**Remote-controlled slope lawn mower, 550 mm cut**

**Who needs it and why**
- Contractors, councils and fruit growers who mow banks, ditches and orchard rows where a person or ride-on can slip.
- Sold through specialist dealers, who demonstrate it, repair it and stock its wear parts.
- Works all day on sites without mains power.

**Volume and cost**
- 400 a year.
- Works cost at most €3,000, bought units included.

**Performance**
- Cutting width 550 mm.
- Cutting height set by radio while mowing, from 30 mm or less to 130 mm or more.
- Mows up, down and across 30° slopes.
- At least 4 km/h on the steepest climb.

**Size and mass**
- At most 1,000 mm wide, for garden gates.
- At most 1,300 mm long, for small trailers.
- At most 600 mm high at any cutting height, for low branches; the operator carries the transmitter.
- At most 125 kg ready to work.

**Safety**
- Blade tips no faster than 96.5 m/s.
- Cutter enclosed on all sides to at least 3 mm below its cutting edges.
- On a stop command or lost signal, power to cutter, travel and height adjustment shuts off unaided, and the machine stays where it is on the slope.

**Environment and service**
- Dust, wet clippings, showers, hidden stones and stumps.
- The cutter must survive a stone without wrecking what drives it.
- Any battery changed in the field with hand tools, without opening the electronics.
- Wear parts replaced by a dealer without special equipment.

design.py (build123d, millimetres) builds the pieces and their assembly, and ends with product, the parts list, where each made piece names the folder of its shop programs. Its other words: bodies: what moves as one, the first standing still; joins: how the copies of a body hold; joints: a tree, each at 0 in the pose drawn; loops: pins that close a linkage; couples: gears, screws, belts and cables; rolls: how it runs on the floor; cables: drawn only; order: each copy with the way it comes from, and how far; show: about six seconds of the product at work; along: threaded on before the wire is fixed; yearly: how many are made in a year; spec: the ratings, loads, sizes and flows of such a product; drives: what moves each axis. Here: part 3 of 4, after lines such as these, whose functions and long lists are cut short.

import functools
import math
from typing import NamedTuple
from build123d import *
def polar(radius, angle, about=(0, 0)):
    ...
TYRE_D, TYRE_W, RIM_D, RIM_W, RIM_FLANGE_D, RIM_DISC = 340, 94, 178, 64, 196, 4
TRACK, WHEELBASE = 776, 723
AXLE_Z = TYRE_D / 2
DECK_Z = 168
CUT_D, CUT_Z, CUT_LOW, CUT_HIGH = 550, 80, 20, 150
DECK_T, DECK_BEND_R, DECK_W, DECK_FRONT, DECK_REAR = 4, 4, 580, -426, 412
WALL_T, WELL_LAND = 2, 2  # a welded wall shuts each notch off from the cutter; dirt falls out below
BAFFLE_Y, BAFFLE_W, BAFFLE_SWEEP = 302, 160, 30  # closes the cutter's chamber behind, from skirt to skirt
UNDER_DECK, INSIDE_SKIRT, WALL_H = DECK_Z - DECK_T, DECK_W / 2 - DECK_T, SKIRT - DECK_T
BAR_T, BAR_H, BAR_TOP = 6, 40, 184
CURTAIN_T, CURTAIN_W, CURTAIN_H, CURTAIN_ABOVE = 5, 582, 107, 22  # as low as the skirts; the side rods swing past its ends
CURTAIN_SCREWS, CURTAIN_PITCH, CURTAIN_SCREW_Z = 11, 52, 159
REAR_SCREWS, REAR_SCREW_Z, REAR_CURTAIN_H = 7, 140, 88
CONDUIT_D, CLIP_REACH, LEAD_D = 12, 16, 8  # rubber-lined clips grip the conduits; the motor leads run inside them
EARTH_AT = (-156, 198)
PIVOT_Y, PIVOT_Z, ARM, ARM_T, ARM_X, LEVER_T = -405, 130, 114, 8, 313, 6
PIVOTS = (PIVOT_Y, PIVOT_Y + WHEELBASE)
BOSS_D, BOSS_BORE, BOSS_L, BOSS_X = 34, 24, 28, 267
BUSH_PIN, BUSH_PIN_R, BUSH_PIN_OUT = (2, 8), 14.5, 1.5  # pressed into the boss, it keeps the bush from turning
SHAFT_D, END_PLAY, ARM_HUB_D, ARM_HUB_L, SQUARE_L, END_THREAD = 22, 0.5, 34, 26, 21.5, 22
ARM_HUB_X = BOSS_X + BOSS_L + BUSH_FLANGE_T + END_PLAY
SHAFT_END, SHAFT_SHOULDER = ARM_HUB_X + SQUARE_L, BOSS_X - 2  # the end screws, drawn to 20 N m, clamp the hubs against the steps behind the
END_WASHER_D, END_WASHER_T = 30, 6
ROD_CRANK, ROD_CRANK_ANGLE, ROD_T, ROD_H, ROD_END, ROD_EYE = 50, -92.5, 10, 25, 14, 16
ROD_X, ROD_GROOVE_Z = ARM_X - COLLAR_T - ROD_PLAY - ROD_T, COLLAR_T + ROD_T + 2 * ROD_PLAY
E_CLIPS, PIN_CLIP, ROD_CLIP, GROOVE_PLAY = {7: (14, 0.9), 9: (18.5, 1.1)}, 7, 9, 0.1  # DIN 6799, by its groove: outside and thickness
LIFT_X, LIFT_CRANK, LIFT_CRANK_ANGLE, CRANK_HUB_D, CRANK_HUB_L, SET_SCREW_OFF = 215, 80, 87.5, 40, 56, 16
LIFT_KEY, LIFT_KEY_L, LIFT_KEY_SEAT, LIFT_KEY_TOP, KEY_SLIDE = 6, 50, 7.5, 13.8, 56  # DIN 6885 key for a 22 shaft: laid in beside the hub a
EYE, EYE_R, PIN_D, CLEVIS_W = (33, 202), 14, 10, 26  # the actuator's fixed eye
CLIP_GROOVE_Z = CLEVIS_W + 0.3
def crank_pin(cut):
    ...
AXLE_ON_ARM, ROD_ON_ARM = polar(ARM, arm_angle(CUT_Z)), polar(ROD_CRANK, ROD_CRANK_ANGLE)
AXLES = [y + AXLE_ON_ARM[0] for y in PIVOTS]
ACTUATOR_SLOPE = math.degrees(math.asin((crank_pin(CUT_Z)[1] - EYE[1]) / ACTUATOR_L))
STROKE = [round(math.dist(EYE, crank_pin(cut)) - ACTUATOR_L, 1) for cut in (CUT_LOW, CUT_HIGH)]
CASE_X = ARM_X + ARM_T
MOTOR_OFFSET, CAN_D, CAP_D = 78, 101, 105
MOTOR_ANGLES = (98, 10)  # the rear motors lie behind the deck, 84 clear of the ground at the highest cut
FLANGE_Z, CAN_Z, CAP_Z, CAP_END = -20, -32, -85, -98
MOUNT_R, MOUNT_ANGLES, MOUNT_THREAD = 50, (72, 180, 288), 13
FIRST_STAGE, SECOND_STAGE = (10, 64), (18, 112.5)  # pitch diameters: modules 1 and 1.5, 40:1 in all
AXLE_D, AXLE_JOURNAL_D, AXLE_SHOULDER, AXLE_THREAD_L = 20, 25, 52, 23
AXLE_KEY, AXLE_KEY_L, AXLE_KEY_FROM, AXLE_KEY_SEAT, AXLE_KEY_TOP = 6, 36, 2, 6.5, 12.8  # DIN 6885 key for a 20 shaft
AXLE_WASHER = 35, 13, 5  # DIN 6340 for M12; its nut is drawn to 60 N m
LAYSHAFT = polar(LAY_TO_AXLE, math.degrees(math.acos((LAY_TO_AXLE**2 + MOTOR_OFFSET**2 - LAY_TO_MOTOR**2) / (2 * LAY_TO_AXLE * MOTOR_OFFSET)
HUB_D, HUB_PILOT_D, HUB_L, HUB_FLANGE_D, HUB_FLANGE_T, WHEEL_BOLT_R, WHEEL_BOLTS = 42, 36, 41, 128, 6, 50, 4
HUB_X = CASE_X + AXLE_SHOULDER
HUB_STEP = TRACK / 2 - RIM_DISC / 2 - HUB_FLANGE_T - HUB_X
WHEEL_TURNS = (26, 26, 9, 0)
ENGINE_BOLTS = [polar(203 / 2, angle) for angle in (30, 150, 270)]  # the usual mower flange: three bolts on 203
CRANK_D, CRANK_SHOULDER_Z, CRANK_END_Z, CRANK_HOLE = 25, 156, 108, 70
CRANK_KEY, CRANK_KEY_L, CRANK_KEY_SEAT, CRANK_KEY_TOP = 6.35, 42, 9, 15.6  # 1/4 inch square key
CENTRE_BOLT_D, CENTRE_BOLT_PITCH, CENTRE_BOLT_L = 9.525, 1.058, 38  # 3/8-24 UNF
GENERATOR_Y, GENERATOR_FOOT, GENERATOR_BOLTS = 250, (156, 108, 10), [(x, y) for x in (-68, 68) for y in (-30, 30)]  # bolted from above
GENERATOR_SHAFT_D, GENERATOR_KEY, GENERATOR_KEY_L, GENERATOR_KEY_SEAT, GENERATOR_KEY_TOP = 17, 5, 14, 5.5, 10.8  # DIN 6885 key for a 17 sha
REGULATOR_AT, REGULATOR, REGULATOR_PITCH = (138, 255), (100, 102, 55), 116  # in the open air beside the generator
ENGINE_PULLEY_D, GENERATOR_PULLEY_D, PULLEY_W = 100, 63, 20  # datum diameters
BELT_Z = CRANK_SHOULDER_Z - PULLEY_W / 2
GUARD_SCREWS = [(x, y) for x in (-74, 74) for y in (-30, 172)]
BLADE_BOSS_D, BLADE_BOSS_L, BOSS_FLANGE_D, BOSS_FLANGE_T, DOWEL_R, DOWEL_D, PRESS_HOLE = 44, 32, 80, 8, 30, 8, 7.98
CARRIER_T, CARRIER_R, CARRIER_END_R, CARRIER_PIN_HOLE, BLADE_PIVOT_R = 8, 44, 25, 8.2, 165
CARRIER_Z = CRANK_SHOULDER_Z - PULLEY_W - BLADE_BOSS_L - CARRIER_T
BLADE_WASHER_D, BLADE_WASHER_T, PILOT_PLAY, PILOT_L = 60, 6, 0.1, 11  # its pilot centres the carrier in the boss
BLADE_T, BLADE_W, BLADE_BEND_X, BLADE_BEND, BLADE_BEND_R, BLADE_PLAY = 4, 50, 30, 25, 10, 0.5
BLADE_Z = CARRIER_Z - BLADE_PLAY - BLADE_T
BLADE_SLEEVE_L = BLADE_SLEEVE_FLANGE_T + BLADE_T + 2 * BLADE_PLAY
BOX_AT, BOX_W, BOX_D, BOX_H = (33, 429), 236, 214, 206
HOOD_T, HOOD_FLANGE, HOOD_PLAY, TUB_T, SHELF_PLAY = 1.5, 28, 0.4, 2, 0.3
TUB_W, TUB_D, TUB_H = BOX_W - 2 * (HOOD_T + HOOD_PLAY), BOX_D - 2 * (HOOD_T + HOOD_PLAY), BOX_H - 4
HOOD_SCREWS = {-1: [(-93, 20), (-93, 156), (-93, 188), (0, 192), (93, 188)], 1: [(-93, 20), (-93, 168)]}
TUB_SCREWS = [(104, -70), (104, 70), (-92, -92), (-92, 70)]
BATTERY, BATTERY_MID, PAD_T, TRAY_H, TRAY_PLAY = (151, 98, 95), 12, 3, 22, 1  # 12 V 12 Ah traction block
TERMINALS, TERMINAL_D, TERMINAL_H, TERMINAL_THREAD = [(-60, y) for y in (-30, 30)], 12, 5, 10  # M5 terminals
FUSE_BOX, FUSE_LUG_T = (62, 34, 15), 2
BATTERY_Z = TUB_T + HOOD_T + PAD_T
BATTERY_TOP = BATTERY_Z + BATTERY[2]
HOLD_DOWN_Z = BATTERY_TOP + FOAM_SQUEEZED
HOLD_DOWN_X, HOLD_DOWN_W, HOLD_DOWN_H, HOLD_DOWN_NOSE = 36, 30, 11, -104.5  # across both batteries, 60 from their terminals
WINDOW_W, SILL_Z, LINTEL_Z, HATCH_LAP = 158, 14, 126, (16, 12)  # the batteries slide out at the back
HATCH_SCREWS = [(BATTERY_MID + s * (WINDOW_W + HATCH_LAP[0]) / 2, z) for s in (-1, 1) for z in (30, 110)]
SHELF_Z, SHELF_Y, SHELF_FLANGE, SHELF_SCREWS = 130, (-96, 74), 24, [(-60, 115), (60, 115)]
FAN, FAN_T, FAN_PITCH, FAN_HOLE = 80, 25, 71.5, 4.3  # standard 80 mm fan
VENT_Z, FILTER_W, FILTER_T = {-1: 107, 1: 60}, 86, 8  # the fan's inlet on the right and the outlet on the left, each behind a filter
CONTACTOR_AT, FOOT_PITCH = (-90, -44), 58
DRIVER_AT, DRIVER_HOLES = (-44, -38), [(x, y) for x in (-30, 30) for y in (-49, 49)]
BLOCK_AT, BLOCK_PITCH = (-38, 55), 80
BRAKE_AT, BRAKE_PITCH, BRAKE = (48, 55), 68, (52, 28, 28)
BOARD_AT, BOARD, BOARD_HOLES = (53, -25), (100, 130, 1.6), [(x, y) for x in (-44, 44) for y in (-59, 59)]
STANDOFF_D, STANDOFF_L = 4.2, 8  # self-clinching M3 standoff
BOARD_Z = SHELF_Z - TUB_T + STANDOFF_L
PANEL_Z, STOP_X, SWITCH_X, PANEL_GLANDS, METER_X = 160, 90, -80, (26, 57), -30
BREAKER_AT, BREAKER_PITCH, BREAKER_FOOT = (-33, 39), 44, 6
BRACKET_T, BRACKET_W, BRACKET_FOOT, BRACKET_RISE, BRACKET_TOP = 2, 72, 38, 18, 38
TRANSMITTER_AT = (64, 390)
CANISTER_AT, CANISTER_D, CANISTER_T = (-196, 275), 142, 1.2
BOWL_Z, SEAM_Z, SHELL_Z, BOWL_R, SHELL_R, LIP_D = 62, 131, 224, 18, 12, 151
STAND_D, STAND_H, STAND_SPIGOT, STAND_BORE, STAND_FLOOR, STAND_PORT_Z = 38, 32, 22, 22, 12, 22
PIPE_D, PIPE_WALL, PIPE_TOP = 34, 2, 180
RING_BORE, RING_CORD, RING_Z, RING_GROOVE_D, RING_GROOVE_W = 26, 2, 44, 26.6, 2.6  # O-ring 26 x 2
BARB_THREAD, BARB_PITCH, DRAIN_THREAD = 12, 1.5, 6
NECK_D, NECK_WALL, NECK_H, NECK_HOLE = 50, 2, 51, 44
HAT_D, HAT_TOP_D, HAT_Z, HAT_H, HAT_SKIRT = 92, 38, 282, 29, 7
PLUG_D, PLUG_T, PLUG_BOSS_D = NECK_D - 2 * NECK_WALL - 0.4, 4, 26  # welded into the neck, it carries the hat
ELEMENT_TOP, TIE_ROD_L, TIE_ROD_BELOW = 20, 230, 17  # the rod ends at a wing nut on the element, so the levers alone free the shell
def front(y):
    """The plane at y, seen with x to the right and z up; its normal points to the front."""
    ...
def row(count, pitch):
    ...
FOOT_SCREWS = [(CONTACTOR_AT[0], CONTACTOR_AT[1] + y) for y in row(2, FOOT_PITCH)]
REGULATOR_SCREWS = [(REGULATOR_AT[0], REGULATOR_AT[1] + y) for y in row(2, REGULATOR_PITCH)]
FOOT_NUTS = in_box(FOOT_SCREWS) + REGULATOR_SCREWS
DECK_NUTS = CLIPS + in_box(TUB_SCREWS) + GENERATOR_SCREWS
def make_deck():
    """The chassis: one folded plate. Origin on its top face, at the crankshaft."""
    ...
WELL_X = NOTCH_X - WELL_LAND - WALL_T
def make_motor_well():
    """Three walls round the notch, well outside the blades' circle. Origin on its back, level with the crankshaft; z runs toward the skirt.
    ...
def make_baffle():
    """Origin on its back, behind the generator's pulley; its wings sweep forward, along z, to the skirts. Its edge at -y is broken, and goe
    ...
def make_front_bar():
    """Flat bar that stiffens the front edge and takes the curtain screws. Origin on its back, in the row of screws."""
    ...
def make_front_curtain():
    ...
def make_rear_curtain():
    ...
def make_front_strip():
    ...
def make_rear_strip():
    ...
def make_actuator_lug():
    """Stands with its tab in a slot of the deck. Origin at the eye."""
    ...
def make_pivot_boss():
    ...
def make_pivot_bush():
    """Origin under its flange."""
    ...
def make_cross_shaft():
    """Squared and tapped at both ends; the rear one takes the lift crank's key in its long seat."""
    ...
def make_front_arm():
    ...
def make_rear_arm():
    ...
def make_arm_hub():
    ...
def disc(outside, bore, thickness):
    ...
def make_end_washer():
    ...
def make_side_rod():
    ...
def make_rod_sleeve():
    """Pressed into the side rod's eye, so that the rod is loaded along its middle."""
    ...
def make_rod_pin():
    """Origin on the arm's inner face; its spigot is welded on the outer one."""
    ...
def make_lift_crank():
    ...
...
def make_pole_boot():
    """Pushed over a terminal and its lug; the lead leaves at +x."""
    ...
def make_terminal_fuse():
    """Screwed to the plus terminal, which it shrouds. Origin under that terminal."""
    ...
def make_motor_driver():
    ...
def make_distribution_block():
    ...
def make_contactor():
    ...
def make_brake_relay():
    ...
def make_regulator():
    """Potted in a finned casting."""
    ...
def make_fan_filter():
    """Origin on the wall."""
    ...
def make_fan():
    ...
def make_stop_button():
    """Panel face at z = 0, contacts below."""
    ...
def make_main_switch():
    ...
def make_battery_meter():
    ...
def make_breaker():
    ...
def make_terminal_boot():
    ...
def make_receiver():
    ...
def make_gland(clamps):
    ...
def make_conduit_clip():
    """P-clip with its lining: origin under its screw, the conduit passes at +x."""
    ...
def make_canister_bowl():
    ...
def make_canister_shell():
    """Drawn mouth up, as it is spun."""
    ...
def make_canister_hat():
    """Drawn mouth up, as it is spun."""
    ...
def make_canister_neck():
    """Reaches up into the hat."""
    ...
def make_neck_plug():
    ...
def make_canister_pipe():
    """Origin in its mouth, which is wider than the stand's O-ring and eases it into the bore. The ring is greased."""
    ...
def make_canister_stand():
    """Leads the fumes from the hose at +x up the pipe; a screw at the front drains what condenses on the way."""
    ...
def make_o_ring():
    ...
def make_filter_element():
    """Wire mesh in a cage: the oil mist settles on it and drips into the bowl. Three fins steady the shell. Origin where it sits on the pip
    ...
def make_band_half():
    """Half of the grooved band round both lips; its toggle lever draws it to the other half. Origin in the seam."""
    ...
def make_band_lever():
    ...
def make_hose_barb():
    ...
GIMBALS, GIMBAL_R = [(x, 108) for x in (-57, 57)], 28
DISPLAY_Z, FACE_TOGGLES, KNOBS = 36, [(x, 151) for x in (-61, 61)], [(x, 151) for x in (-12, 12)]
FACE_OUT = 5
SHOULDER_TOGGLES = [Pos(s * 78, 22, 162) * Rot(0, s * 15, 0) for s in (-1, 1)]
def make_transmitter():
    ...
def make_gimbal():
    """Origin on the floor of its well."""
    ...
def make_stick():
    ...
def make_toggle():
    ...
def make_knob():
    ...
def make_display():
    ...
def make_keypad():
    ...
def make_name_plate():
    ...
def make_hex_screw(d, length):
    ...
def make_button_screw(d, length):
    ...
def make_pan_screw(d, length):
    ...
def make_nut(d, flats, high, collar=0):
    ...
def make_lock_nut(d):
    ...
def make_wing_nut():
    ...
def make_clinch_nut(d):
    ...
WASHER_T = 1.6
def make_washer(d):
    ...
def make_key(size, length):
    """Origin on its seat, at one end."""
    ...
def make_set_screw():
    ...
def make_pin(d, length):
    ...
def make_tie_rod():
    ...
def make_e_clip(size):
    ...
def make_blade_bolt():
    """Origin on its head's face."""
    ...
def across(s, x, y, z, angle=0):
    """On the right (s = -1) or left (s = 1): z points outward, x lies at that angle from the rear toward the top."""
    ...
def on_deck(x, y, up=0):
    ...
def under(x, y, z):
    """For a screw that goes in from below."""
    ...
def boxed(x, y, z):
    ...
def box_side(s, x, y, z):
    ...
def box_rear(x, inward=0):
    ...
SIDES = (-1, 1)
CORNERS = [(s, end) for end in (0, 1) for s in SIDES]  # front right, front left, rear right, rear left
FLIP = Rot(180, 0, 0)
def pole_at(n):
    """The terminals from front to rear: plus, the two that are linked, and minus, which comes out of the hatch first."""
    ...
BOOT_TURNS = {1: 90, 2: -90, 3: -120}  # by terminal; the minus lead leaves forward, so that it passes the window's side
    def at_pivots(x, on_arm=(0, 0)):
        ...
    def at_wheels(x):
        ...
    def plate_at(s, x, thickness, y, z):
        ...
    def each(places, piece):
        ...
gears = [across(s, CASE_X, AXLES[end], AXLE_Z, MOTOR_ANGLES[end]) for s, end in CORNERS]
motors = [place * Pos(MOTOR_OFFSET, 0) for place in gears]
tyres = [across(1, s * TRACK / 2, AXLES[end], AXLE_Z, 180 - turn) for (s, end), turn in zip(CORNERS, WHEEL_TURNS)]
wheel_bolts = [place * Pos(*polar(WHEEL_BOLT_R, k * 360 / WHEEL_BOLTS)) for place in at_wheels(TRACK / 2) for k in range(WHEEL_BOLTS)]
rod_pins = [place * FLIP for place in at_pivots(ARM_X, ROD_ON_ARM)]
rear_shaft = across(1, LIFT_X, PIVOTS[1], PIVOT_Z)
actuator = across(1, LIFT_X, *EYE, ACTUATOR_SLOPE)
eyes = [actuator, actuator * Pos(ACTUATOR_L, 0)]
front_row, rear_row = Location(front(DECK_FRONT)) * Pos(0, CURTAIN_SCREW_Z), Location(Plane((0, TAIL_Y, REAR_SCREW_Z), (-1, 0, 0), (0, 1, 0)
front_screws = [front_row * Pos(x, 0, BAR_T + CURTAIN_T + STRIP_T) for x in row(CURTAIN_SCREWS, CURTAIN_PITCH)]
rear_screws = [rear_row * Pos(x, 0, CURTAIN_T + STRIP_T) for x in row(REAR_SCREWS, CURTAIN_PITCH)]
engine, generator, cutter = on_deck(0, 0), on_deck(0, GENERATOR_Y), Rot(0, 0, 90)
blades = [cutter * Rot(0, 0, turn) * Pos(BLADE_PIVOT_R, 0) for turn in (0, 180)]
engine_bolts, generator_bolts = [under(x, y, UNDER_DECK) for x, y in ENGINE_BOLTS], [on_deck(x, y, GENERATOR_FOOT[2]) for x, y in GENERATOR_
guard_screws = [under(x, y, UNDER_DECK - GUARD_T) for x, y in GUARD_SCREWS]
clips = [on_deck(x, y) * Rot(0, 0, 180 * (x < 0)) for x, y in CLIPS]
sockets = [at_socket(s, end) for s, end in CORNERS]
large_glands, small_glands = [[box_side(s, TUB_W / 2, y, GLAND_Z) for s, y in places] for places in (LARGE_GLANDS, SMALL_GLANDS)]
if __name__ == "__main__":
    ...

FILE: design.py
    large_glands.append(box_rear(PANEL_GLANDS[0]))
    small_glands.append(box_rear(PANEL_GLANDS[1]))
    breaker = boxed(*BREAKER_AT, BOX_H + BRACKET_T)
    poles = [boxed(*pole_at(n), BATTERY_TOP) for n in range(4)]
    hatch = boxed(0, 0, 0) * Location(front(TUB_D / 2))
    filters = [box_side(s, TUB_W / 2, 0, VENT_Z[s]) for s in SIDES]
    canister = on_deck(*CANISTER_AT)
    radio = on_deck(*TRANSMITTER_AT, BOX_H)
    radio_face = radio * Location(front(-FACE_OUT))
    lift = Pos(0, 0, WASHER_T)

    assembly = Compound(children=[
        on_deck(0, 0) * make_deck(),  # Deck-1
        front_row * make_front_bar(),  # Front bar-1
        *each([across(s, WELL_X, 0, UNDER_DECK - WALL_H / 2) for s in SIDES], make_motor_well()),  # Motor well
        Location(front(BAFFLE_Y + WALL_T)) * Pos(0, UNDER_DECK - WALL_H / 2) * make_baffle(),  # Baffle-1
        plate_at(1, LIFT_X - LEVER_T / 2, LEVER_T, *EYE) * make_actuator_lug(),  # Actuator lug-1
        *each(at_pivots(BOSS_X), make_pivot_boss()),  # Pivot boss
        *each(at_pivots(BOSS_X + BOSS_L), make_pivot_bush()),  # Pivot bush
        *each([place * Pos(BUSH_PIN_R, 0, BUSH_PIN_OUT - BUSH_PIN[1]) for place in at_pivots(BOSS_X + BOSS_L)], make_pin(*BUSH_PIN)),  # Bush pin
        *each([under(x, y, UNDER_DECK) for x, y in DECK_NUTS], make_clinch_nut(6)),  # Deck nut
        *each([under(x, y, UNDER_DECK) for x, y in FOOT_NUTS], make_clinch_nut(5)),  # Foot nut
        *each([on_deck(x, y) for x, y in GUARD_SCREWS], make_clinch_nut(6)),  # Guard nut
        *each([rear_row * under(x, 0, -DECK_T) for x in row(REAR_SCREWS, CURTAIN_PITCH)], make_clinch_nut(6)),  # Tail nut
        front_row * Pos(0, 0, BAR_T) * make_front_curtain(),  # Front curtain-1
        front_row * Pos(0, 0, BAR_T + CURTAIN_T) * make_front_strip(),  # Front strip-1
        rear_row * make_rear_curtain(),  # Rear curtain-1
        rear_row * Pos(0, 0, CURTAIN_T) * make_rear_strip(),  # Rear strip-1
        *each(front_screws + rear_screws, make_washer(6)),  # Curtain washer
        *each([place * lift for place in front_screws], make_button_screw(6, 16)),  # Front screw
        *each([place * lift for place in rear_screws], make_button_screw(6, 20)),  # Rear screw

        *each([across(1, 0, y, PIVOT_Z) for y in PIVOTS], make_cross_shaft()),  # Cross shaft
        *each(at_pivots(ARM_HUB_X), make_arm_hub()),  # Arm hub

        *each([plate_at(s, ARM_X, ARM_T, PIVOTS[0], PIVOT_Z) for s in SIDES], make_front_arm()),  # Front arm
        *each([plate_at(s, ARM_X, ARM_T, PIVOTS[1], PIVOT_Z) for s in SIDES], make_rear_arm()),  # Rear arm
        *each(at_pivots(ARM_HUB_X + ARM_HUB_L), make_end_washer()),  # End washer
        *each(at_pivots(ARM_HUB_X + ARM_HUB_L + END_WASHER_T), make_hex_screw(8, 25)),  # End screw
        *each([plate_at(s, ROD_X, ROD_T, sum(PIVOTS) / 2 + ROD_ON_ARM[0], PIVOT_Z + ROD_ON_ARM[1]) for s in SIDES], make_side_rod()),  # Side rod
        *each(at_pivots(ROD_X, ROD_ON_ARM), make_rod_sleeve()),  # Rod sleeve
        *each(rod_pins, make_rod_pin()),  # Rod pin
        *each([place * Pos(0, 0, ROD_GROOVE_Z + GROOVE_PLAY / 2) for place in rod_pins], make_e_clip(ROD_CLIP)),  # Rod clip
        rear_shaft * make_crank_hub(),  # Crank hub-1
        rear_shaft * Rot(0, 0, LIFT_CRANK_ANGLE) * Pos(0, 0, -LEVER_T / 2) * make_lift_crank(),  # Lift crank-1
        rear_shaft * Pos(LIFT_KEY_SEAT, 0, -LIFT_KEY_L / 2) * make_key(LIFT_KEY, LIFT_KEY_L),  # Lift key-1
        rear_shaft * Pos(LIFT_KEY_SEAT + LIFT_KEY + 6, 0, -SET_SCREW_OFF) * Rot(0, 90, 0) * make_set_screw(),  # Set screw-1
        actuator * make_actuator_case(),  # Actuator case-1
        eyes[1] * make_actuator_rod(),  # Actuator rod-1
        *each([eye * FLIP * Pos(0, 0, -CLEVIS_W / 2) for eye in eyes], make_clevis_pin()),  # Clevis pin
        *each([eye * FLIP * Pos(0, 0, CLIP_GROOVE_Z + GROOVE_PLAY / 2 - CLEVIS_W / 2) * Rot(0, 0, 90) for eye in eyes], make_e_clip(PIN_CLIP)),  # Pin clip

        *each(gears, make_gear_case()),  # Gear case
        *each(gears, make_gear_cover()),  # Gear cover
        *each(motors, make_motor_can()),  # Motor can
        *each(motors, make_motor_cap()),  # Motor cap
        *each(sockets, make_lead_socket()),  # Lead socket
        *each(sockets, make_lead_plug()),  # Lead plug
        *each(motors, make_armature()),  # Armature
        *each([place * Pos(0, 0, z) for place in motors for z in (CAN_Z, CAP_Z - 12)], disc(26, 10, 8)),  # Armature bearing
        *each([place * Pos(*LAYSHAFT) for place in gears], make_layshaft()),  # Layshaft
        *each([place * Pos(0, 0, 4) for place in gears], disc(32, 15, 9)),  # Inner axle bearing
        *each([place * Pos(0, 0, 31) for place in gears], disc(47, AXLE_JOURNAL_D, 12)),  # Outer axle bearing
        *each([place * Pos(0, 0, 43) for place in gears], make_axle_seal()),  # Axle seal
        *each(at_wheels(CASE_X), make_wheel_axle()),  # Wheel axle
        *each([place * Pos(*polar(MOUNT_R, angle), -ARM_T) * FLIP for place in gears for angle in MOUNT_ANGLES], make_button_screw(8, 20)),  # Mount screw
        *each([place * Pos(AXLE_KEY_SEAT, 0, AXLE_KEY_FROM) for place in at_wheels(HUB_X)], make_key(AXLE_KEY, AXLE_KEY_L)),  # Axle key
        *each(at_wheels(HUB_X), make_wheel_hub()),  # Wheel hub
        *each(at_wheels(HUB_X + HUB_STEP), make_hub_flange()),  # Hub flange
        *each(at_wheels(TRACK / 2), make_rim()),  # Rim
        *each(tyres, make_tyre()),  # Tyre
        *each(tyres, make_inner_tube()),  # Inner tube
        *each([place * Pos(0, 0, -RIM_DISC / 2 - HUB_FLANGE_T) * FLIP for place in wheel_bolts], make_hex_screw(8, 25)),  # Wheel bolt
        *each([place * Pos(0, 0, RIM_DISC / 2) for place in wheel_bolts], make_lock_nut(8)),  # Wheel nut
        *each(at_wheels(HUB_X + HUB_L), disc(*AXLE_WASHER)),  # Axle washer
        *each(at_wheels(HUB_X + HUB_L + AXLE_WASHER[2]), make_lock_nut(12)),  # Axle nut

        engine * make_crankcase(),  # Crankcase-1
        engine * make_cylinder_head(),  # Cylinder head-1
        engine * make_valve_cover(),  # Valve cover-1
        engine * make_plug_cap(),  # Plug cap-1
        engine * make_muffler(),  # Muffler-1
        engine * make_carburettor(),  # Carburettor-1
        engine * make_air_box(),  # Air box-1
        engine * make_shroud(),  # Shroud-1
        engine * make_top_cover(),  # Top cover-1
        engine * Rot(0, 0, 105) * make_pull_handle(),  # Pull handle-1
        engine * make_fuel_tank(),  # Fuel tank-1
        engine * Pos(70, 138, SHOULDER_Z + 3) * make_fuel_cap(),  # Fuel cap-1
        engine * Pos(*STARTER_AT, 40) * make_starter(),  # Starter-1
        engine * Pos(*STARTER_AT, 82) * make_starter_boot(),  # Starter boot-1
        engine * Pos(*STARTER_AT, 165) * make_starter_hood(),  # Starter hood-1
        engine * make_dipstick(),  # Dipstick-1
        engine * cutter * make_crankshaft(),  # Crankshaft-1
        generator * make_generator(),  # Generator-1
        generator * make_generator_rotor(),  # Generator rotor-1
        *each(engine_bolts, make_washer(8)),  # Flange washer
        *each([place * lift for place in engine_bolts], make_hex_screw(8, 20)),  # Engine bolt
        *each(generator_bolts, make_washer(6)),  # Generator washer
        *each([place * lift for place in generator_bolts], make_hex_screw(6, 20)),  # Generator bolt
        cutter * Pos(CRANK_KEY_SEAT, 0, CRANK_END_Z + 3) * make_key(CRANK_KEY, CRANK_KEY_L),  # Crank key-1
        cutter * Pos(0, 0, BELT_Z) * make_engine_pulley(),  # Engine pulley-1
        Pos(GENERATOR_KEY_SEAT, GENERATOR_Y, BELT_Z - GENERATOR_KEY_L / 2) * make_key(GENERATOR_KEY, GENERATOR_KEY_L),  # Generator key-1
        Pos(0, GENERATOR_Y, BELT_Z) * make_generator_pulley(),  # Generator pulley-1
        under(0, GENERATOR_Y, BELT_Z - PULLEY_W / 2) * disc(24, 6.6, 2),  # Pulley washer-1
        under(0, GENERATOR_Y, BELT_Z - PULLEY_W / 2 - 2) * make_hex_screw(6, 16),  # Pulley screw-1
        Pos(0, 0, BELT_Z) * make_belt(),  # Belt-1
        Pos(0, 0, UNDER_DECK) * make_belt_guard(),  # Belt guard-1
        *each(guard_screws, make_washer(6)),  # Guard washer
        *each([place * lift for place in guard_screws], make_hex_screw(6, 12)),  # Guard screw
        cutter * Pos(0, 0, CARRIER_Z + CARRIER_T) * make_blade_boss(),  # Blade boss-1
        *each([cutter * Pos(x, 0, CARRIER_Z) for x in (-DOWEL_R, DOWEL_R)], make_pin(DOWEL_D, CARRIER_T + BOSS_FLANGE_T)),  # Drive pin
        cutter * Pos(0, 0, CARRIER_Z) * make_blade_carrier(),  # Blade carrier-1
        Pos(0, 0, CARRIER_Z - BLADE_WASHER_T) * make_blade_washer(),  # Blade washer-1
        under(0, 0, CARRIER_Z - BLADE_WASHER_T) * make_hex_screw(CENTRE_BOLT_D, CENTRE_BOLT_L),  # Centre bolt-1
        *each([place * Pos(0, 0, BLADE_Z) for place in blades], make_blade()),  # Blade
        *each([place * Pos(0, 0, CARRIER_Z - BLADE_SLEEVE_L) for place in blades], make_blade_sleeve()),  # Blade sleeve
        *each([place * under(0, 0, CARRIER_Z - BLADE_SLEEVE_L) for place in blades], make_blade_bolt()),  # Blade bolt
        *each([place * Pos(0, 0, CARRIER_Z + CARRIER_T) for place in blades], make_lock_nut(10)),  # Blade nut

        boxed(0, 0, 0) * make_box_tub(),  # Box tub-1
        *each([box_side(s, TUB_W / 2 - TUB_T, y, z) * FLIP for s in SIDES for y, z in HOOD_SCREWS[s]], make_clinch_nut(5)),  # Tub nut
        *each([hatch * Pos(x, z, TUB_T) for x, z in HATCH_SCREWS], make_clinch_nut(5)),  # Hatch nut
        *each([boxed(x, y, TUB_T) for x, y in TUB_SCREWS], make_button_screw(6, 10)),  # Tub screw
        boxed(BATTERY_MID, 0, TUB_T) * make_battery_tray(),  # Battery tray-1
        boxed(BATTERY_MID, 0, BATTERY_Z - PAD_T) * make_battery_pad(),  # Battery pad-1
        *each([boxed(BATTERY_MID, y, BATTERY_Z) for y in row(2, BATTERY[1])], make_battery()),  # Battery
        *each([poles[n] * Rot(0, 0, turn) for n, turn in BOOT_TURNS.items()], make_pole_boot()),  # Pole boot
        poles[0] * make_terminal_fuse(),  # Terminal fuse-1
        *each([place * Pos(0, 0, TERMINAL_H + lug) for place, lug in zip(poles, (FUSE_LUG_T, 0, 0, 0))], make_pan_screw(5, 8)),  # Pole screw
        hatch * make_battery_hatch(),  # Battery hatch-1
        boxed(HOLD_DOWN_X, 0, HOLD_DOWN_Z) * make_hold_down(),  # Hold-down-1
        boxed(HOLD_DOWN_X, 0, HOLD_DOWN_Z) * make_foam_strip(),  # Foam strip-1
        *each([hatch * under(x, z, -TUB_T) for x, z in HATCH_SCREWS], make_pan_screw(5, 8)),  # Hatch screw
        boxed(*CONTACTOR_AT, TUB_T) * make_contactor(),  # Contactor-1
        on_deck(*REGULATOR_AT) * make_regulator(),  # Regulator-1
        *each([boxed(x, y, TUB_T + 4) for x, y in FOOT_SCREWS] + [on_deck(x, y, 4) for x, y in REGULATOR_SCREWS], make_pan_screw(5, 12)),  # Foot screw
        box_side(-1, TUB_W / 2 - TUB_T - FAN_T, 0, VENT_Z[-1]) * make_fan(),  # Fan-1
        *each(filters, make_fan_filter()),  # Fan filter
        *each([place * Pos(x, y, FILTER_T) for place in filters for x in row(2, FAN_PITCH) for y in row(2, FAN_PITCH)], make_pan_screw(4.8, 19)),  # Fan screw
        boxed(0, 0, SHELF_Z) * make_shelf(),  # Shelf-1
        boxed(0, SHELF_Y[1], SHELF_Z) * make_edge_trim(),  # Edge trim-1
        *each([box_side(s, TUB_W / 2 - 2 * TUB_T - SHELF_PLAY, y, z) * FLIP for s in SIDES for y, z in SHELF_SCREWS], make_clinch_nut(5)),  # Shelf nut
        *each([boxed(x, y, SHELF_Z - TUB_T) * FLIP for x, y in SHELF_THREADS], make_clinch_nut(4)),  # Unit nut
        *each([box_side(s, TUB_W / 2, y, z) for s in SIDES for y, z in SHELF_SCREWS], make_pan_screw(5, 8)),  # Shelf screw
        boxed(*DRIVER_AT, SHELF_Z) * make_motor_driver(),  # Motor driver-1
        boxed(*BLOCK_AT, SHELF_Z) * make_distribution_block(),  # Distribution block-1
        boxed(*BRAKE_AT, SHELF_Z) * make_brake_relay(),  # Brake relay-1
        *each([boxed(x, y, SHELF_Z + 4) for x, y in SHELF_THREADS], make_pan_screw(4, 8)),  # Unit screw
        *each([boxed(x, y, SHELF_Z - TUB_T) for x, y in STANDOFFS], disc(STANDOFF_D, 3, STANDOFF_L)),  # Standoff
        boxed(*BOARD_AT, BOARD_Z) * make_relay_board(),  # Relay board-1
        *each([boxed(x, y, BOARD_Z + BOARD[2]) for x, y in STANDOFFS], make_pan_screw(3, 6)),  # Board screw
        *each(large_glands, make_gland(CONDUIT_D)),  # Large gland
        *each(small_glands, make_gland(LEAD_D)),  # Small gland
        *each([place * Pos(0, 0, -TUB_T) * FLIP for place in large_glands + small_glands], make_nut(20, 24, 5)),  # Gland nut
        boxed(0, 0, 0) * make_box_hood(),  # Box hood-1
        *each([box_side(s, BOX_W / 2, y, z) for s in SIDES for y, z in HOOD_SCREWS[s]], make_pan_screw(5, 8)),  # Hood screw
        box_rear(STOP_X) * make_stop_button(),  # Stop button-1
        box_rear(STOP_X, TUB_T) * FLIP * make_nut(22, 27, 5),  # Stop button nut-1
        box_rear(SWITCH_X) * make_main_switch(),  # Main switch-1
        box_rear(METER_X) * make_battery_meter(),  # Battery meter-1
        boxed(*BREAKER_AT, BOX_H) * make_receiver_bracket(),  # Receiver bracket-1
        breaker * make_breaker(),  # Breaker-1
        breaker * Pos(-38.5, 0) * make_terminal_boot(),  # Terminal boot-1
        *each([breaker * under(x, 0, -BRACKET_T - HOOD_T) for x in row(2, BREAKER_PITCH)], make_clinch_nut(4)),  # Hood nut
        *each([breaker * Pos(x, 0, BREAKER_FOOT) for x in row(2, BREAKER_PITCH)], make_pan_screw(4, 12)),  # Breaker screw
        breaker * Pos(-10, BRACKET_FOOT / 2 + 23, BRACKET_RISE - BRACKET_T) * make_receiver(),  # Receiver-1
        *each(clips, make_conduit_clip()),  # Conduit clip
        *each([place * Pos(0, 0, 2) for place in clips], make_button_screw(6, 10)),  # Clip screw
        on_deck(*EARTH_AT) * make_washer(8),  # Earth washer-1
        on_deck(*EARTH_AT, WASHER_T) * make_hex_screw(8, 16),  # Earth screw-1
        under(*EARTH_AT, UNDER_DECK) * make_lock_nut(8),  # Earth nut-1

        canister * make_canister_stand(),  # Canister stand-1
        canister * Pos(0, 0, TIE_ROD_L - TIE_ROD_BELOW) * make_tie_rod(),  # Tie rod-1
        canister * under(0, 0, -DECK_T) * make_lock_nut(8),  # Tie nut-1
        canister * Pos(0, 0, PIPE_TOP + ELEMENT_TOP) * make_wing_nut(),  # Wing nut-1
        canister * across(1, STAND_D / 2, 0, STAND_PORT_Z) * make_hose_barb(),  # Hose barb-1
        canister * Location(front(-STAND_D / 2)) * Pos(0, STAND_PORT_Z) * make_hex_screw(6, 8),  # Drain screw-1
        canister * Pos(0, 0, RING_Z) * make_o_ring(),  # Stand ring-1
        canister * Pos(0, 0, STAND_H) * make_canister_pipe(),  # Canister pipe-1
        canister * Pos(0, 0, BOWL_Z) * make_canister_bowl(),  # Canister bowl-1
        canister * Pos(0, 0, PIPE_TOP) * make_filter_element(),  # Filter element-1
        canister * under(0, 0, SHELL_Z) * make_canister_shell(),  # Canister shell-1
        canister * Pos(0, 0, SHELL_Z) * make_canister_neck(),  # Canister neck-1
        canister * Pos(0, 0, SHELL_Z + NECK_H - PLUG_T) * make_neck_plug(),  # Neck plug-1
        *each([canister * Pos(0, 0, SEAM_Z) * Rot(0, 0, turn) for turn in (0, 180)], make_band_half()),  # Band half
        *each([canister * Pos(0, 0, SEAM_Z) * Rot(0, 0, turn) for turn in (0, 180)], make_band_lever()),  # Band lever
        canister * under(0, 0, HAT_Z) * make_canister_hat(),  # Canister hat-1
        canister * Pos(0, 0, HAT_Z) * make_hex_screw(8, 16),  # Hat screw-1

        radio * make_transmitter(),  # Transmitter-1
        *each([radio_face * Pos(x, z, -16) for x, z in GIMBALS], make_gimbal()),  # Gimbal
        *each([radio_face * Pos(x, z, -4) for x, z in GIMBALS], make_stick()),  # Stick
        *each([radio_face * Pos(x, z) for x, z in FACE_TOGGLES] + [radio * place for place in SHOULDER_TOGGLES], make_toggle()),  # Toggle
        *each([radio_face * Pos(x, z) for x, z in KNOBS], make_knob()),  # Knob
        radio_face * Pos(0, DISPLAY_Z, -FACE_OUT) * make_display(),  # Display-1
        *each([radio_face * Pos(x, DISPLAY_Z, -FACE_OUT) for x in (-45, 45)], make_keypad()),  # Keypad
        radio_face * Pos(0, 121) * make_name_plate(),  # Name plate-1
    ])


# ---------------------------------------------------------------- product

def copies(names, *numbers):
    return [f"{name}-{number}" for name in names.split(", ") for number in numbers or (1,)]


def series(names, count, first=1):
    return copies(names, *range(first, first + count))


def made(name, material, finish, **more):
    return {name: {"folder": name.lower().replace(" ", "_").replace("-", "_"), "material": material, "finish": finish, **more}}


def bought(names, what, finish="zinc steel", **more):
    return {name: {"bought": what, "finish": finish, **more} for name in names.split(", ")}


def unit(what, parts, **threads):
    """The parts of one bought unit: name: (finish, material, grams)."""
    return {name: {"bought": what, "finish": finish, "material": material, "grams": grams, **({"threads": threads[key]} if (key := name.lower().replace(" ", "_")) in threads else {})} for name, (finish, material, grams) in parts.items()}


def thread(d, pitch, start, end, at=(0, 0), male=False):
    return {"male": male, "d": d, "pitch": pitch, "from": [*at, start], "to": [*at, end]}


def put(names, way=None, travel=40, **more):
    return {"put": names, **({"from": list(way), "travel": travel} if way else {}), **more}


def group(name, steps, way, travel, **more):
    return [{"group": name, "steps": steps}, put(["@" + name], way, travel, **more)]


STEEL, STRONG, SHEET, BLACK, ALU, BRASSY = "mild steel S235", "structural steel S355", "steel DC01", "black paint", "aluminium", "brass"
ABOVE, BELOW, LEFT, RIGHT, AHEAD, BEHIND = (0, 0, 1), (0, 0, -1), (1, 0, 0), (-1, 0, 0), (0, -1, 0), (0, 1, 0)
WHEELS = ["front right", "front left", "rear right", "rear left"]
ARMS = ["front arms", "rear arms"]
ENGINE = {
    "Crankcase": ("dark grey paint", ALU, 5200), "Cylinder head": (ALU, ALU, 1300), "Valve cover": ("zinc steel", "steel", 180), "Plug cap": ("stainless steel", "steel", 60),
    "Muffler": ("#26282d paint", "steel", 1100), "Carburettor": (ALU, ALU, 300), "Air box": ("black plastic", "PP", 350), "Shroud": ("#c8101c plastic", "PP", 550),
    "Top cover": ("black plastic", "PP", 500), "Pull handle": ("black plastic", "PP", 40), "Fuel tank": ("black plastic", "HDPE", 400), "Fuel cap": ("black plastic", "PP", 40),
    "Starter": (ALU, ALU, 1100), "Starter boot": ("black rubber", "rubber", 15), "Starter hood": ("black plastic", "PP", 50), "Dipstick": ("black plastic", "PA6", 60), "Crankshaft": ("steel", "steel", 4300)}
GEAR_MOTOR = {
    "Gear case": (ALU, ALU, 420), "Gear cover": (ALU, ALU, 200), "Motor can": (BLACK, "steel", 720), "Motor cap": (ALU, ALU, 150), "Armature": ("copper", "steel", 750),
    "Armature bearing": ("steel", "steel", 19), "Layshaft": ("steel", "steel", 160), "Inner axle bearing": ("steel", "steel", 30), "Outer axle bearing": ("steel", "steel", 80),
    "Axle seal": ("black rubber", "rubber NBR", 6), "Wheel axle": ("steel", "steel", 680), "Lead socket": ("black plastic", "PA6-GF30 V0", 10), "Lead plug": ("black plastic", "PA6-GF30 V0", 6)}
RADIO = {
    "Transmitter": ("white plastic", "ABS", 430), "Gimbal": ("black plastic", "ABS", 35), "Stick": ("chrome", ALU, 3), "Toggle": ("chrome", "steel", 4), "Knob": ("black plastic", "ABS", 2),
    "Display": ("#7d8468 plastic", "glass", 12), "Keypad": ("#4d6672 plastic", "ABS", 3), "Name plate": ("#5a6b80 plastic", "ABS", 1)}

pieces = {
    **made("Deck", STEEL, BLACK), **made("Front bar", STEEL, BLACK), **made("Motor well", STEEL, BLACK), **made("Baffle", STEEL, BLACK), **made("Actuator lug", STEEL, BLACK), **made("Pivot boss", STEEL, BLACK),
    **made("Pivot bush", "phosphor bronze", "bronze"), **made("Front curtain", "rubber", "black rubber"), **made("Rear curtain", "rubber", "black rubber"),
    **made("Front strip", SHEET, BLACK), **made("Rear strip", SHEET, BLACK),
    **made("Cross shaft", "alloy steel 42CrMo4", "zinc steel", threads=[thread(8, 1.25, s * SHAFT_END, s * (SHAFT_END - END_THREAD)) for s in SIDES]),
    **made("Arm hub", STRONG, BLACK), **made("Front arm", STRONG, BLACK), **made("Rear arm", STRONG, BLACK), **made("End washer", STEEL, "zinc steel"),
    **made("Side rod", STRONG, BLACK), **made("Rod pin", STRONG, BLACK), **made("Rod sleeve", "phosphor bronze", "bronze"), **made("Crank hub", STRONG, BLACK), **made("Lift crank", STEEL, BLACK),
    **made("Clevis pin", "steel C45", "zinc steel"), **made("Wheel hub", STRONG, BLACK), **made("Hub flange", STEEL, BLACK),
    **made("Engine pulley", "steel C45", "zinc steel"), **made("Generator pulley", "steel C45", "zinc steel"), **made("Belt guard", SHEET, BLACK),
    **made("Blade boss", "steel C45", "zinc steel"), **made("Blade carrier", STRONG, BLACK), **made("Blade washer", "steel C45", "zinc steel"),
    **made("Blade", "alloy steel 42CrMo4", BLACK),
    **made("Blade sleeve", "alloy steel 42CrMo4", "blackened steel"),
    **made("Box tub", SHEET, BLACK), **made("Box hood", SHEET, BLACK), **made("Shelf", SHEET, BLACK), **made("Hold-down", SHEET, BLACK), **made("Receiver bracket", SHEET, BLACK),
    **made("Battery tray", SHEET, BLACK), **made("Battery hatch", SHEET, BLACK), **made("Battery pad", "rubber", "black rubber"), **made("Relay board", "FR4", "green plastic"),
    **made("Canister stand", STEEL, BLACK), **made("Canister pipe", STEEL, BLACK), **made("Canister bowl", SHEET, BLACK), **made("Canister shell", SHEET, BLACK),
    **made("Canister neck", STEEL, BLACK), **made("Neck plug", STEEL, BLACK), **made("Canister hat", SHEET, BLACK),

    **unit("Loncin LC1P75F petrol engine: four-stroke motor, 224 cc, 9 hp class, vertical shaft, 24 V electric start", ENGINE,
           crankcase=[thread(8, 1.25, 0, 22, at) for at in ENGINE_BOLTS], crankshaft=[thread(CENTRE_BOLT_D, CENTRE_BOLT_PITCH, CRANK_END_Z - DECK_Z, CRANK_END_Z - DECK_Z + 28)]),
    **unit("gear motor 24 V 350 W, brushed, with 40:1 spur reducer, thermal cut-out and sealed keyed 50 A plug", GEAR_MOTOR,
           gear_case=[thread(8, 1.25, 0, MOUNT_THREAD, polar(MOUNT_R, angle)) for angle in MOUNT_ANGLES],
           wheel_axle=[thread(12, 1.75, AXLE_SHOULDER + HUB_L + AXLE_THREAD_L, AXLE_SHOULDER + HUB_L - 1, male=True)]),
    **unit("tiller wheel 3.50-7 with tube and split rim", {"Rim": ("#dfe3e4 paint", "steel", 750), "Tyre": ("#2b2c30 rubber", "rubber NR", 1500), "Inner tube": ("black rubber", "rubber", 200)}),
    **unit("linear actuator 24 V 120 W, 4000 N pushing, 8000 N holding, 100 stroke, self-locking lead screw, limit switches", {"Actuator case": (ALU, ALU, 1500), "Actuator rod": ("stainless steel", "stainless steel", 350)}),

    **unit("permanent-magnet generator 28 V 1500 W, fan-cooled", {"Generator": ("dark grey paint", ALU, 2900), "Generator rotor": ("steel", "steel", 1600)},
           generator_rotor=[thread(6, 1, PULLEY_TOP - PULLEY_W + 0.5, PULLEY_TOP - PULLEY_W + 16)]),
    **unit("radio transmitter 2.4 GHz, 7 channels", RADIO),
    **unit("circuit breaker 24 V 150 A, surface mount", {"Breaker": ("black plastic", "PA6-GF30 V0", 110), "Terminal boot": ("#d0182a plastic", "PVC", 5)}),
    **bought("Belt", "cogged V-belt XPZ 757", "black rubber", material="rubber", grams=50),
    **bought("Battery", "sealed lead-acid traction battery 12 V 12 Ah, M5 bolt terminals", "#1d5a5e plastic", material="ABS", grams=3600,
             threads=[thread(5, 0.8, BATTERY[2] + TERMINAL_H - TERMINAL_THREAD, BATTERY[2] + TERMINAL_H, at) for at in TERMINALS]),
    **bought("Pole boot", "insulating boot for a battery terminal", "#d0182a rubber", material="rubber", grams=3),
    **bought("Terminal fuse", "battery terminal fuse holder, two ways, with 175 A and 80 A bolt-down fuses", "#d0182a plastic", material="PA6-GF30 V0", grams=60),
    **bought("Motor driver", "two-channel brushed motor driver 24 V, 80 A a channel with current limit, radio pulse inputs", "black plastic", material=ALU, grams=380),
    **bought("Distribution block", "covered distribution block 200 A with 15 A and 80 A fuses, two poles", "white plastic", material="PA6 V0", grams=110),
    **bought("Contactor", "DC contactor 150 A, coil 24 V 4 W", "black plastic", material="PA6-GF30 V0", grams=230),
    **bought("Brake relay", "twin changeover power relay, 80 A a pole, coils 24 V 4 W in all", "black plastic", material="PA6-GF30 V0", grams=120),
    **bought("Regulator", "three-phase rectifier and charge regulator 28 V 60 A, sealed", ALU, material=ALU, grams=900),
    **bought("Fan", "fan 80 x 25, 24 V 2 W", "black plastic", material="PBT-GF30", grams=80), **bought("Fan filter", "filter guard for an 80 fan, with foam mat", "black plastic", material="ABS", grams=18),
    **bought("Stop button", "emergency stop button 22 mm, latching, 2 NC, 24 V 10 A", "#d0182a plastic", material="PA6 V0", grams=55, threads=[thread(22, 1, -10, 0, male=True)]),
    **bought("Stop button nut", "ring nut M22x1", "black plastic", material="PA6", grams=3, threads=[thread(22, 1, 0, 5)]),
    **bought("Main switch", "SWITCH rocker", "black plastic"),
    **bought("Battery meter", "battery meter 24 V, snap-in 48 x 29", "black plastic", material="ABS", grams=20),
    **bought("Receiver", "radio receiver 2.4 GHz, 7 channels, 5 V, with PPM sum output and fail-safe, sealed", "dark grey plastic", material="ABS", grams=25),
    **bought("Large gland", "cable gland M20 for 7 to 13", "black plastic", material="PA6", grams=9, threads=[thread(20, 1.5, -9, 0, male=True)]),
    **bought("Small gland", "cable gland M20 for 5 to 9", "black plastic", material="PA6", grams=9, threads=[thread(20, 1.5, -9, 0, male=True)]),
    **bought("Gland nut", "gland lock nut M20x1.5", "black plastic", material="PA6", grams=2, threads=[thread(20, 1.5, 0, 5)]),
    **bought("Foam strip", "self-adhesive foam tape 20 x 6", "black rubber", material="foam", grams=3),
    **bought("Edge trim", "self-adhesive rubber edge trim for 2 mm sheet", "black rubber", material="rubber", grams=5),
    **bought("Conduit clip", "rubber-lined P-clip 12", material="steel", grams=6),
    **bought("Filter element", "wire-mesh oil separator element 120 x 105", "steel", material="steel", grams=220),
    **unit("two-part lever band clamp 151", {"Band half": (BLACK, "steel", 22), "Band lever": ("zinc steel", "steel", 8)}),
    **bought("Hose barb", "hose barb M12x1.5 for 10 mm hose", "black plastic", material="PA6", grams=3, threads=[thread(BARB_THREAD, BARB_PITCH, -8, 0, male=True)]),
    **bought("Centre bolt", "blade bolt 3/8-24 UNF x 1 1/2, grade 8", material="steel", grams=30, threads=[thread(CENTRE_BOLT_D, CENTRE_BOLT_PITCH, -CENTRE_BOLT_L, 0, male=True)]),
    **bought("Lift key", "parallel key DIN 6885 B 6 x 6 x 50", "steel", material="steel", grams=14), **bought("Axle key", "parallel key DIN 6885 6 x 6 x 36", "steel", material="steel", grams=10),
    **bought("Crank key", "square key 6.35 x 42", "steel", material="steel", grams=13), **bought("Generator key", "parallel key DIN 6885 5 x 5 x 14", "steel", material="steel", grams=3),
    **bought("Pulley washer", "large washer 6.6 x 24 x 2", material="steel", grams=7), **bought("Axle washer", "hardened washer DIN 6340 13 x 35 x 5", material="steel", grams=32),
    **bought("Front screw", "ISO7380 M6x16", BRASSY), **bought("Rear screw", "ISO7380 M6x20", BRASSY), **bought("Curtain washer", "ISO7089 M6", BRASSY), **bought("Mount screw", "ISO7380 M8x20", BRASSY),
    **bought("Generator bolt", "ISO4017 M6x20"), **bought("Earth screw", "ISO4017 M8x16"), **bought("Hat screw", "ISO4017 M8x16", "blackened steel"), **bought("Engine bolt", "ISO4017 M8x20"), **bought("End screw, Wheel bolt", "ISO4017 M8x25"),
    **bought("Drain screw", "ISO4017 M6x8"), **bought("Guard screw", "ISO4017 M6x12"), **bought("Pulley screw", "ISO4017 M6x16"),
    **bought("Blade bolt", "ISO10642 M10x35"),  # class 10.9
    **bought("Tub screw, Clip screw", "ISO7380 M6x10"), **bought("Set screw", "ISO4026 M6x6"), **bought("Fan screw", "TAPPING 4.8x19"),
    **bought("Foot screw", "ISO7045 M5x12"), **bought("Shelf screw, Hood screw, Hatch screw, Pole screw", "ISO7045 M5x8"), **bought("Breaker screw", "ISO7045 M4x12"), **bought("Unit screw", "ISO7045 M4x8"),
    **bought("Board screw", "ISO7045 M3x6"), **bought("Deck nut, Guard nut, Tail nut", "CLINCH M6"), **bought("Foot nut, Tub nut, Shelf nut, Hatch nut", "CLINCH M5"), **bought("Unit nut, Hood nut", "CLINCH M4"),
    **bought("Wheel nut, Tie nut, Earth nut", "ISO7040 M8"), **bought("Blade nut", "ISO7040 M10"), **bought("Axle nut", "ISO7040 M12"), **bought("Wing nut", "DIN315 M8"),
    **bought("Guard washer, Generator washer", "ISO7089 M6"), **bought("Flange washer, Earth washer", "ISO7089 M8"),
    **bought("Drive pin", "ISO2338 8x16", "steel"), **bought("Bush pin", "ISO2338 2x8", "steel"), **bought("Pin clip", f"DIN6799 {PIN_CLIP}"), **bought("Rod clip", f"DIN6799 {ROD_CLIP}"),
    **bought("Stand ring", f"ORING {RING_BORE}x{RING_CORD}", "black rubber", material="rubber NBR"), **bought("Standoff", "STANDOFF M3x8"), **bought("Tie rod", f"ROD M8x{TIE_ROD_L}"),
}


def motor_housing(n):
    return copies("Gear case, Gear cover, Motor can, Motor cap, Lead socket, Lead plug, Inner axle bearing, Outer axle bearing, Axle seal", n) + series("Armature bearing", 2, 2 * n - 1)


def on_arm(n):
    return copies("Arm hub, Rod pin, Rod clip, End washer, End screw", n) + motor_housing(n) + series("Mount screw", 3, 3 * n - 2)


def arm_plate(n):
    return f"Front arm-{n}" if n < 3 else f"Rear arm-{n - 2}"


bodies = {
    "deck": ["Deck-1"],
    "front arms": ["Cross shaft-1", arm_plate(1), arm_plate(2), *on_arm(1), *on_arm(2)],
    "rear arms": ["Cross shaft-2", arm_plate(3), arm_plate(4), *on_arm(3), *on_arm(4), *copies("Crank hub, Lift crank, Lift key, Set screw")],
    "right rod": ["Side rod-1", *copies("Rod sleeve", 1, 3)],
    "left rod": ["Side rod-2", *copies("Rod sleeve", 2, 4)],
    "actuator": copies("Actuator case, Clevis pin, Pin clip"),
    "actuator rod": ["Actuator rod-1", *copies("Clevis pin, Pin clip", 2)],
    "cutter": copies("Crankshaft, Crank key, Engine pulley, Blade boss, Blade carrier, Blade washer, Centre bolt") + series("Drive pin, Blade sleeve, Blade bolt, Blade nut", 2),
    "blade 1": ["Blade-1"],
    "blade 2": ["Blade-2"],
    "generator rotor": copies("Generator rotor, Generator key, Generator pulley, Pulley washer, Pulley screw"),
}
joints = [
    {"name": "actuator swing", "type": "hinge", "on": "deck", "moves": "actuator", "at": [LIFT_X, *EYE], "axis": LEFT},
    {"name": "lift", "type": "slide", "on": "actuator", "moves": "actuator rod", "at": [LIFT_X, *crank_pin(CUT_Z)], "axis": [0, *polar(1, ACTUATOR_SLOPE)], "range": STROKE},
    *[{"name": name, "type": "hinge", "on": "deck", "moves": name, "at": [0, y, PIVOT_Z], "axis": LEFT} for name, y in zip(ARMS, PIVOTS)],
    *[{"name": rod, "type": "hinge", "on": "rear arms", "moves": rod, "at": [s * (ROD_X + ROD_T / 2), PIVOTS[1] + ROD_ON_ARM[0], PIVOT_Z + ROD_ON_ARM[1]], "axis": LEFT} for s, rod in zip(SIDES, ("right rod", "left rod"))],
    {"name": "cutter", "type": "hinge", "on": "deck", "moves": "cutter", "at": [0, 0, DECK_Z], "axis": BELOW},
    {"name": "generator", "type": "hinge", "on": "deck", "moves": "generator rotor", "at": [0, GENERATOR_Y, DECK_Z], "axis": BELOW},
    *[{"name": f"blade {n}", "type": "hinge", "on": "cutter", "moves": f"blade {n}", "at": [0, s * BLADE_PIVOT_R, BLADE_Z + BLADE_T / 2], "axis": ABOVE, "holds_by": "load"} for n, s in ((1, 1), (2, -1))],
]
loops = [
    {"between": ["actuator rod", "rear arms"], "at": [LIFT_X, *crank_pin(CUT_Z)], "axis": LEFT},
    *[{"between": [rod, "front arms"], "at": [s * (ROD_X + ROD_T / 2), PIVOTS[0] + ROD_ON_ARM[0], PIVOT_Z + ROD_ON_ARM[1]], "axis": LEFT} for s, rod in zip(SIDES, ("right rod", "left rod"))],
]
couples = [{"follows": "generator", "drive": "cutter", "between": ["Generator pulley-1", "Engine pulley-1"], "belt": "Belt-1"}]
drives = [
    {"joint": "lift", "by": ["Actuator case-1", "Actuator rod-1"], "rated": 4000, "peak": 5000, "speed": 5},
    {"joint": "cutter", "by": ["Crankcase-1", "Crankshaft-1"], "rated": 14, "peak": 15, "speed": 3200 * 6},
]
for n, (wheel, (s, end)) in enumerate(zip(WHEELS, CORNERS), 1):
    gear = across(s, CASE_X, AXLES[end], AXLE_Z, MOTOR_ANGLES[end])
    bodies[f"{wheel} wheel"] = copies("Wheel axle, Axle key, Wheel hub, Hub flange, Rim, Tyre, Inner tube, Axle washer, Axle nut", n) + series("Wheel bolt, Wheel nut", WHEEL_BOLTS, WHEEL_BOLTS * (n - 1) + 1)
    bodies[f"{wheel} layshaft"], bodies[f"{wheel} armature"] = [f"Layshaft-{n}"], [f"Armature-{n}"]
    for part, at in (("wheel", (0, 0, 37)), ("layshaft", (*LAYSHAFT, 17)), ("armature", (MOTOR_OFFSET, 0, CAN_Z))):
        joints.append({"name": f"{wheel} {part}", "type": "hinge", "on": ARMS[end], "moves": f"{wheel} {part}", "at": list((gear * Pos(*at)).position), "axis": LEFT})
    couples += [{"follows": f"{wheel} layshaft", "drive": f"{wheel} wheel", "ratio": -SECOND_STAGE[1] / SECOND_STAGE[0], "between": copies("Layshaft, Wheel axle", n), "unit": True},
                {"follows": f"{wheel} armature", "drive": f"{wheel} layshaft", "ratio": -FIRST_STAGE[1] / FIRST_STAGE[0], "between": copies("Armature, Layshaft", n), "unit": True}]
    drives.append({"joint": f"{wheel} wheel", "by": copies("Gear case, Wheel axle", n), "rated": 35, "peak": 70, "speed": 78 * 6})

# Screws in tapped holes and clinch nuts are set with medium thread-locker; the centre bolt also tightens the way the cutter drags it.
joins = [
    *[[part, "Deck-1", "weld"] for part in ["Front bar-1", "Baffle-1", "Actuator lug-1", *series("Motor well", 2), *series("Pivot boss", 4)]],  # MIG fillets
    *[[f"Bush pin-{n}", f"Pivot boss-{n}", "press"] for n in range(1, 5)],
    *[[f"Pivot bush-{n}", f"Pivot boss-{n}", "rests"] for n in range(1, 5)],  # a sliding fit, shut in by the arm hub with half a millimetre of play
    *[[part, arm_plate(n), "weld"] for n in range(1, 5) for part in copies("Arm hub, Rod pin", n)],
    *[[f"Rod sleeve-{n}", f"Side rod-{2 - n % 2}", "press"] for n in range(1, 5)], *[[f"Rod clip-{n}", f"Rod pin-{n}", "snap"] for n in range(1, 5)],
    *[[f"Hub flange-{n}", f"Wheel hub-{n}", "weld"] for n in range(1, 5)],
    ["Lift crank-1", "Crank hub-1", "weld"],
    *[[nut, "Deck-1", "press"] for nut in series("Deck nut", len(DECK_NUTS)) + series("Foot nut, Guard nut", 4) + series("Tail nut", REAR_SCREWS)],
    *[[pin, "Blade boss-1", "press"] for pin in series("Drive pin", 2)],
    *[[f"Pin clip-{n}", f"Clevis pin-{n}", "snap"] for n in (1, 2)],
    *[[part, "Shelf-1", "press"] for part in series("Standoff, Shelf nut", 4) + series("Unit nut", len(SHELF_THREADS))],
    *[[nut, "Box tub-1", "press"] for nut in series("Tub nut", 7) + series("Hatch nut", 4)], *[[nut, "Box hood-1", "press"] for nut in series("Hood nut", 2)],
    ["Main switch-1", "Box tub-1", "snap"], ["Battery meter-1", "Box tub-1", "snap"],
    ["Battery tray-1", "Box tub-1", "weld"],  # spot welds
    ["Hold-down-1", "Battery hatch-1", "weld"],
    ["Pole boot-1", "Battery-1", "press"], ["Pole boot-2", "Battery-2", "press"], ["Pole boot-3", "Battery-2", "press"],
    ["Receiver-1", "Receiver bracket-1", "glue"], ["Foam strip-1", "Hold-down-1", "glue"], ["Battery pad-1", "Battery tray-1", "glue"], ["Edge trim-1", "Shelf-1", "glue"],  # adhesive tape
    *[[battery, "Battery pad-1", "rests"] for battery in series("Battery", 2)],  # pressed down by the foam, and shut in by the tray with a millimetre of play
    ["Canister pipe-1", "Canister bowl-1", "weld"], ["Canister neck-1", "Canister shell-1", "weld"], ["Neck plug-1", "Canister neck-1", "weld"],
    *[[half, pot, "clamp"] for half in series("Band half", 2) for pot in copies("Canister bowl, Canister shell")],
    ["Transmitter-1", "Box hood-1", "rests"],
]


def by_side(names, travel):
    """The same piece at all four corners, each from its own side."""
    return [put(copies(name, n, n + 2), way, travel) for name in names.split(", ") for n, way in ((1, RIGHT), (2, LEFT))]


def arm_steps(n, out):
    inward = [-v for v in out]
    steps = [put([arm_plate(n)]), put([f"Arm hub-{n}"], out), put([f"Rod pin-{n}"], inward),
             put(motor_housing(n) + copies("Armature, Layshaft, Wheel axle", n), (0, *polar(1, MOTOR_ANGLES[n > 2])), 170), put(series("Mount screw", 3, 3 * n - 2), inward, 30)]
    return group(f"{WHEELS[n - 1]} arm", steps, out, 40)


def side_steps(n, out):
    """Both arms of a side are clipped to their rod, and go onto the shafts together."""
    steps = [put([f"Side rod-{n}"]), put(copies("Rod sleeve", n, n + 2), out, 20), *arm_steps(n, out), *arm_steps(n + 2, out), put(copies("Rod clip", n, n + 2), AHEAD, 20)]
    return group(f"{WHEELS[n - 1].split()[1]} side", steps, out, 150)


def wheel_steps(n, out):
    first = WHEEL_BOLTS * (n - 1) + 1
    steps = [put([f"Wheel hub-{n}"]), put([f"Hub flange-{n}"], out), put(copies("Rim, Tyre, Inner tube", n), out, 100),
             put(series("Wheel bolt", WHEEL_BOLTS, first), [-v for v in out], 30), put(series("Wheel nut", WHEEL_BOLTS, first), out, 30)]
    key_way = (0, *polar(1, 180 - WHEEL_TURNS[n - 1]))
    return [put([f"Axle key-{n}"], key_way, 10), *group(f"{WHEELS[n - 1]} wheel", steps, out, 120)]


OUTWARD = [(n, (s, 0, 0)) for n, (s, _) in enumerate(CORNERS, 1)]
order = [
    put(["Deck-1"]), put(["Front bar-1"], AHEAD), put(["Actuator lug-1"], ABOVE), put([*series("Motor well", 2), "Baffle-1"], BELOW, 100), *by_side("Pivot boss", 40),
    put(series("Deck nut", len(DECK_NUTS)) + series("Foot nut", 4), BELOW, 10), put(series("Guard nut", 4), ABOVE, 10), put(series("Tail nut", REAR_SCREWS), AHEAD, 10),
    *group("lift crank", [put(["Crank hub-1"]), put(["Lift crank-1"], LEFT)], BELOW, 130),
    put(series("Cross shaft", 2), LEFT, 700), *by_side("Bush pin, Pivot bush", 70), put(["Lift key-1"], path=[[-KEY_SLIDE, 0, 0], [0, 20, 0]]), put(["Set screw-1"], BEHIND, 15),
    *side_steps(1, RIGHT), *side_steps(2, LEFT), *by_side("End washer, End screw", 30),
    put(copies("Actuator case, Actuator rod"), ABOVE, 80), put(series("Clevis pin", 2), LEFT, 35), put(series("Pin clip", 2), ABOVE, 15),

    put(copies("Generator, Generator rotor"), ABOVE, 60), put(copies(", ".join(ENGINE)), ABOVE, 200),
    put(series("Flange washer", 3), BELOW), put(series("Engine bolt", 3), BELOW), put(series("Generator washer", 4), ABOVE), put(series("Generator bolt", 4), ABOVE),
    put(["Crank key-1"], BEHIND, 10), put(["Generator key-1"], LEFT, 10), put(copies("Engine pulley, Generator pulley"), BELOW, 70),
    put(["Pulley washer-1"], BELOW), put(["Pulley screw-1"], BELOW),
    put(["Belt-1"], in_place="wound"),  # an endless belt, rolled over the pulleys with the generator slid forward
    put(["Belt guard-1"], BELOW, 70), put(series("Guard washer", 4), BELOW), put(series("Guard screw", 4), BELOW),
    *group("blade boss", [put(["Blade boss-1"]), put(series("Drive pin", 2), BELOW)], BELOW, 60),
    *group("cutter", [put(["Blade carrier-1"]), put(series("Blade", 2), BELOW), put(series("Blade sleeve", 2), BELOW), put(series("Blade bolt", 2), BELOW), put(series("Blade nut", 2), ABOVE)], BELOW, 50),
    put(["Blade washer-1"], BELOW), put(["Centre bolt-1"], BELOW, 50),
    *[step for n, out in OUTWARD for step in wheel_steps(n, out)], *by_side("Axle washer, Axle nut", 50),

    *group("tub", [put(["Box tub-1"]), put(series("Hatch nut", 4), AHEAD, 10), put(["Battery tray-1"], ABOVE, 210), put(series("Tub nut", 5), LEFT, 10), put(series("Tub nut", 2, 6), RIGHT, 10)], ABOVE, 40),
    put(series("Tub screw", len(TUB_SCREWS)), ABOVE), put(copies("Contactor, Regulator"), ABOVE, 220), put(series("Foot screw", 4), ABOVE), put(["Battery pad-1"], ABOVE, 220),
    put(["Fan-1"], path=[[4, 0, 0], [0, 0, 150]]), put(["Fan filter-1"], RIGHT, 15), put(["Fan filter-2"], LEFT, 15), put(series("Fan screw", 4), RIGHT, 22), put(series("Fan screw", 4, 5), LEFT, 22),
    *group("shelf", [put(["Shelf-1"]), put(series("Standoff", 4) + series("Unit nut", len(SHELF_THREADS)), BELOW), put(series("Shelf nut", 2), LEFT, 10), put(series("Shelf nut", 2, 3), RIGHT, 10),
                     put(["Edge trim-1"], BEHIND, 10), put(["Relay board-1"], ABOVE), put(series("Board screw", 4), ABOVE),
                     put(copies("Motor driver, Distribution block, Brake relay"), ABOVE), put(series("Unit screw", len(SHELF_THREADS)), ABOVE)], ABOVE, 110),
    put(series("Shelf screw", 2), RIGHT, 15), put(series("Shelf screw", 2, 3), LEFT, 15),
    put(series("Large gland", 3) + series("Small gland", 2), LEFT, 15), put(copies("Gland nut", 1, 2, 3, 5, 6), RIGHT, 7),
    put(series("Small gland", 3, 3), RIGHT, 15), put(series("Gland nut", 3, 7), LEFT, 12),
    put([*copies("Stop button, Main switch, Battery meter"), "Large gland-4", "Small gland-6"], BEHIND, 60), put(copies("Gland nut", 4, 10), AHEAD, 12), put(["Stop button nut-1"], AHEAD, 44),
    *group("hood", [put(["Box hood-1"]), put(series("Hood nut", 2), BELOW, 10)], ABOVE, 220), put(series("Hood screw", 5), RIGHT, 15), put(series("Hood screw", 2, 6), LEFT, 15),
    put(["Receiver bracket-1"], ABOVE), put(copies("Breaker, Terminal boot"), ABOVE), put(series("Breaker screw", 2), ABOVE), put(["Receiver-1"], ABOVE),
    {"group": "batteries", "steps": [put(["Battery-1"]), put(["Battery-2"], BEHIND), put(["Terminal fuse-1"], ABOVE), put(series("Pole screw", 4), ABOVE), put(series("Pole boot", 3), ABOVE)]},
    put(["@batteries"], path=[[0, 0, SILL_Z - BATTERY_Z + 0.5], [0, 230, 0]]),  # last, through the window, as they are changed
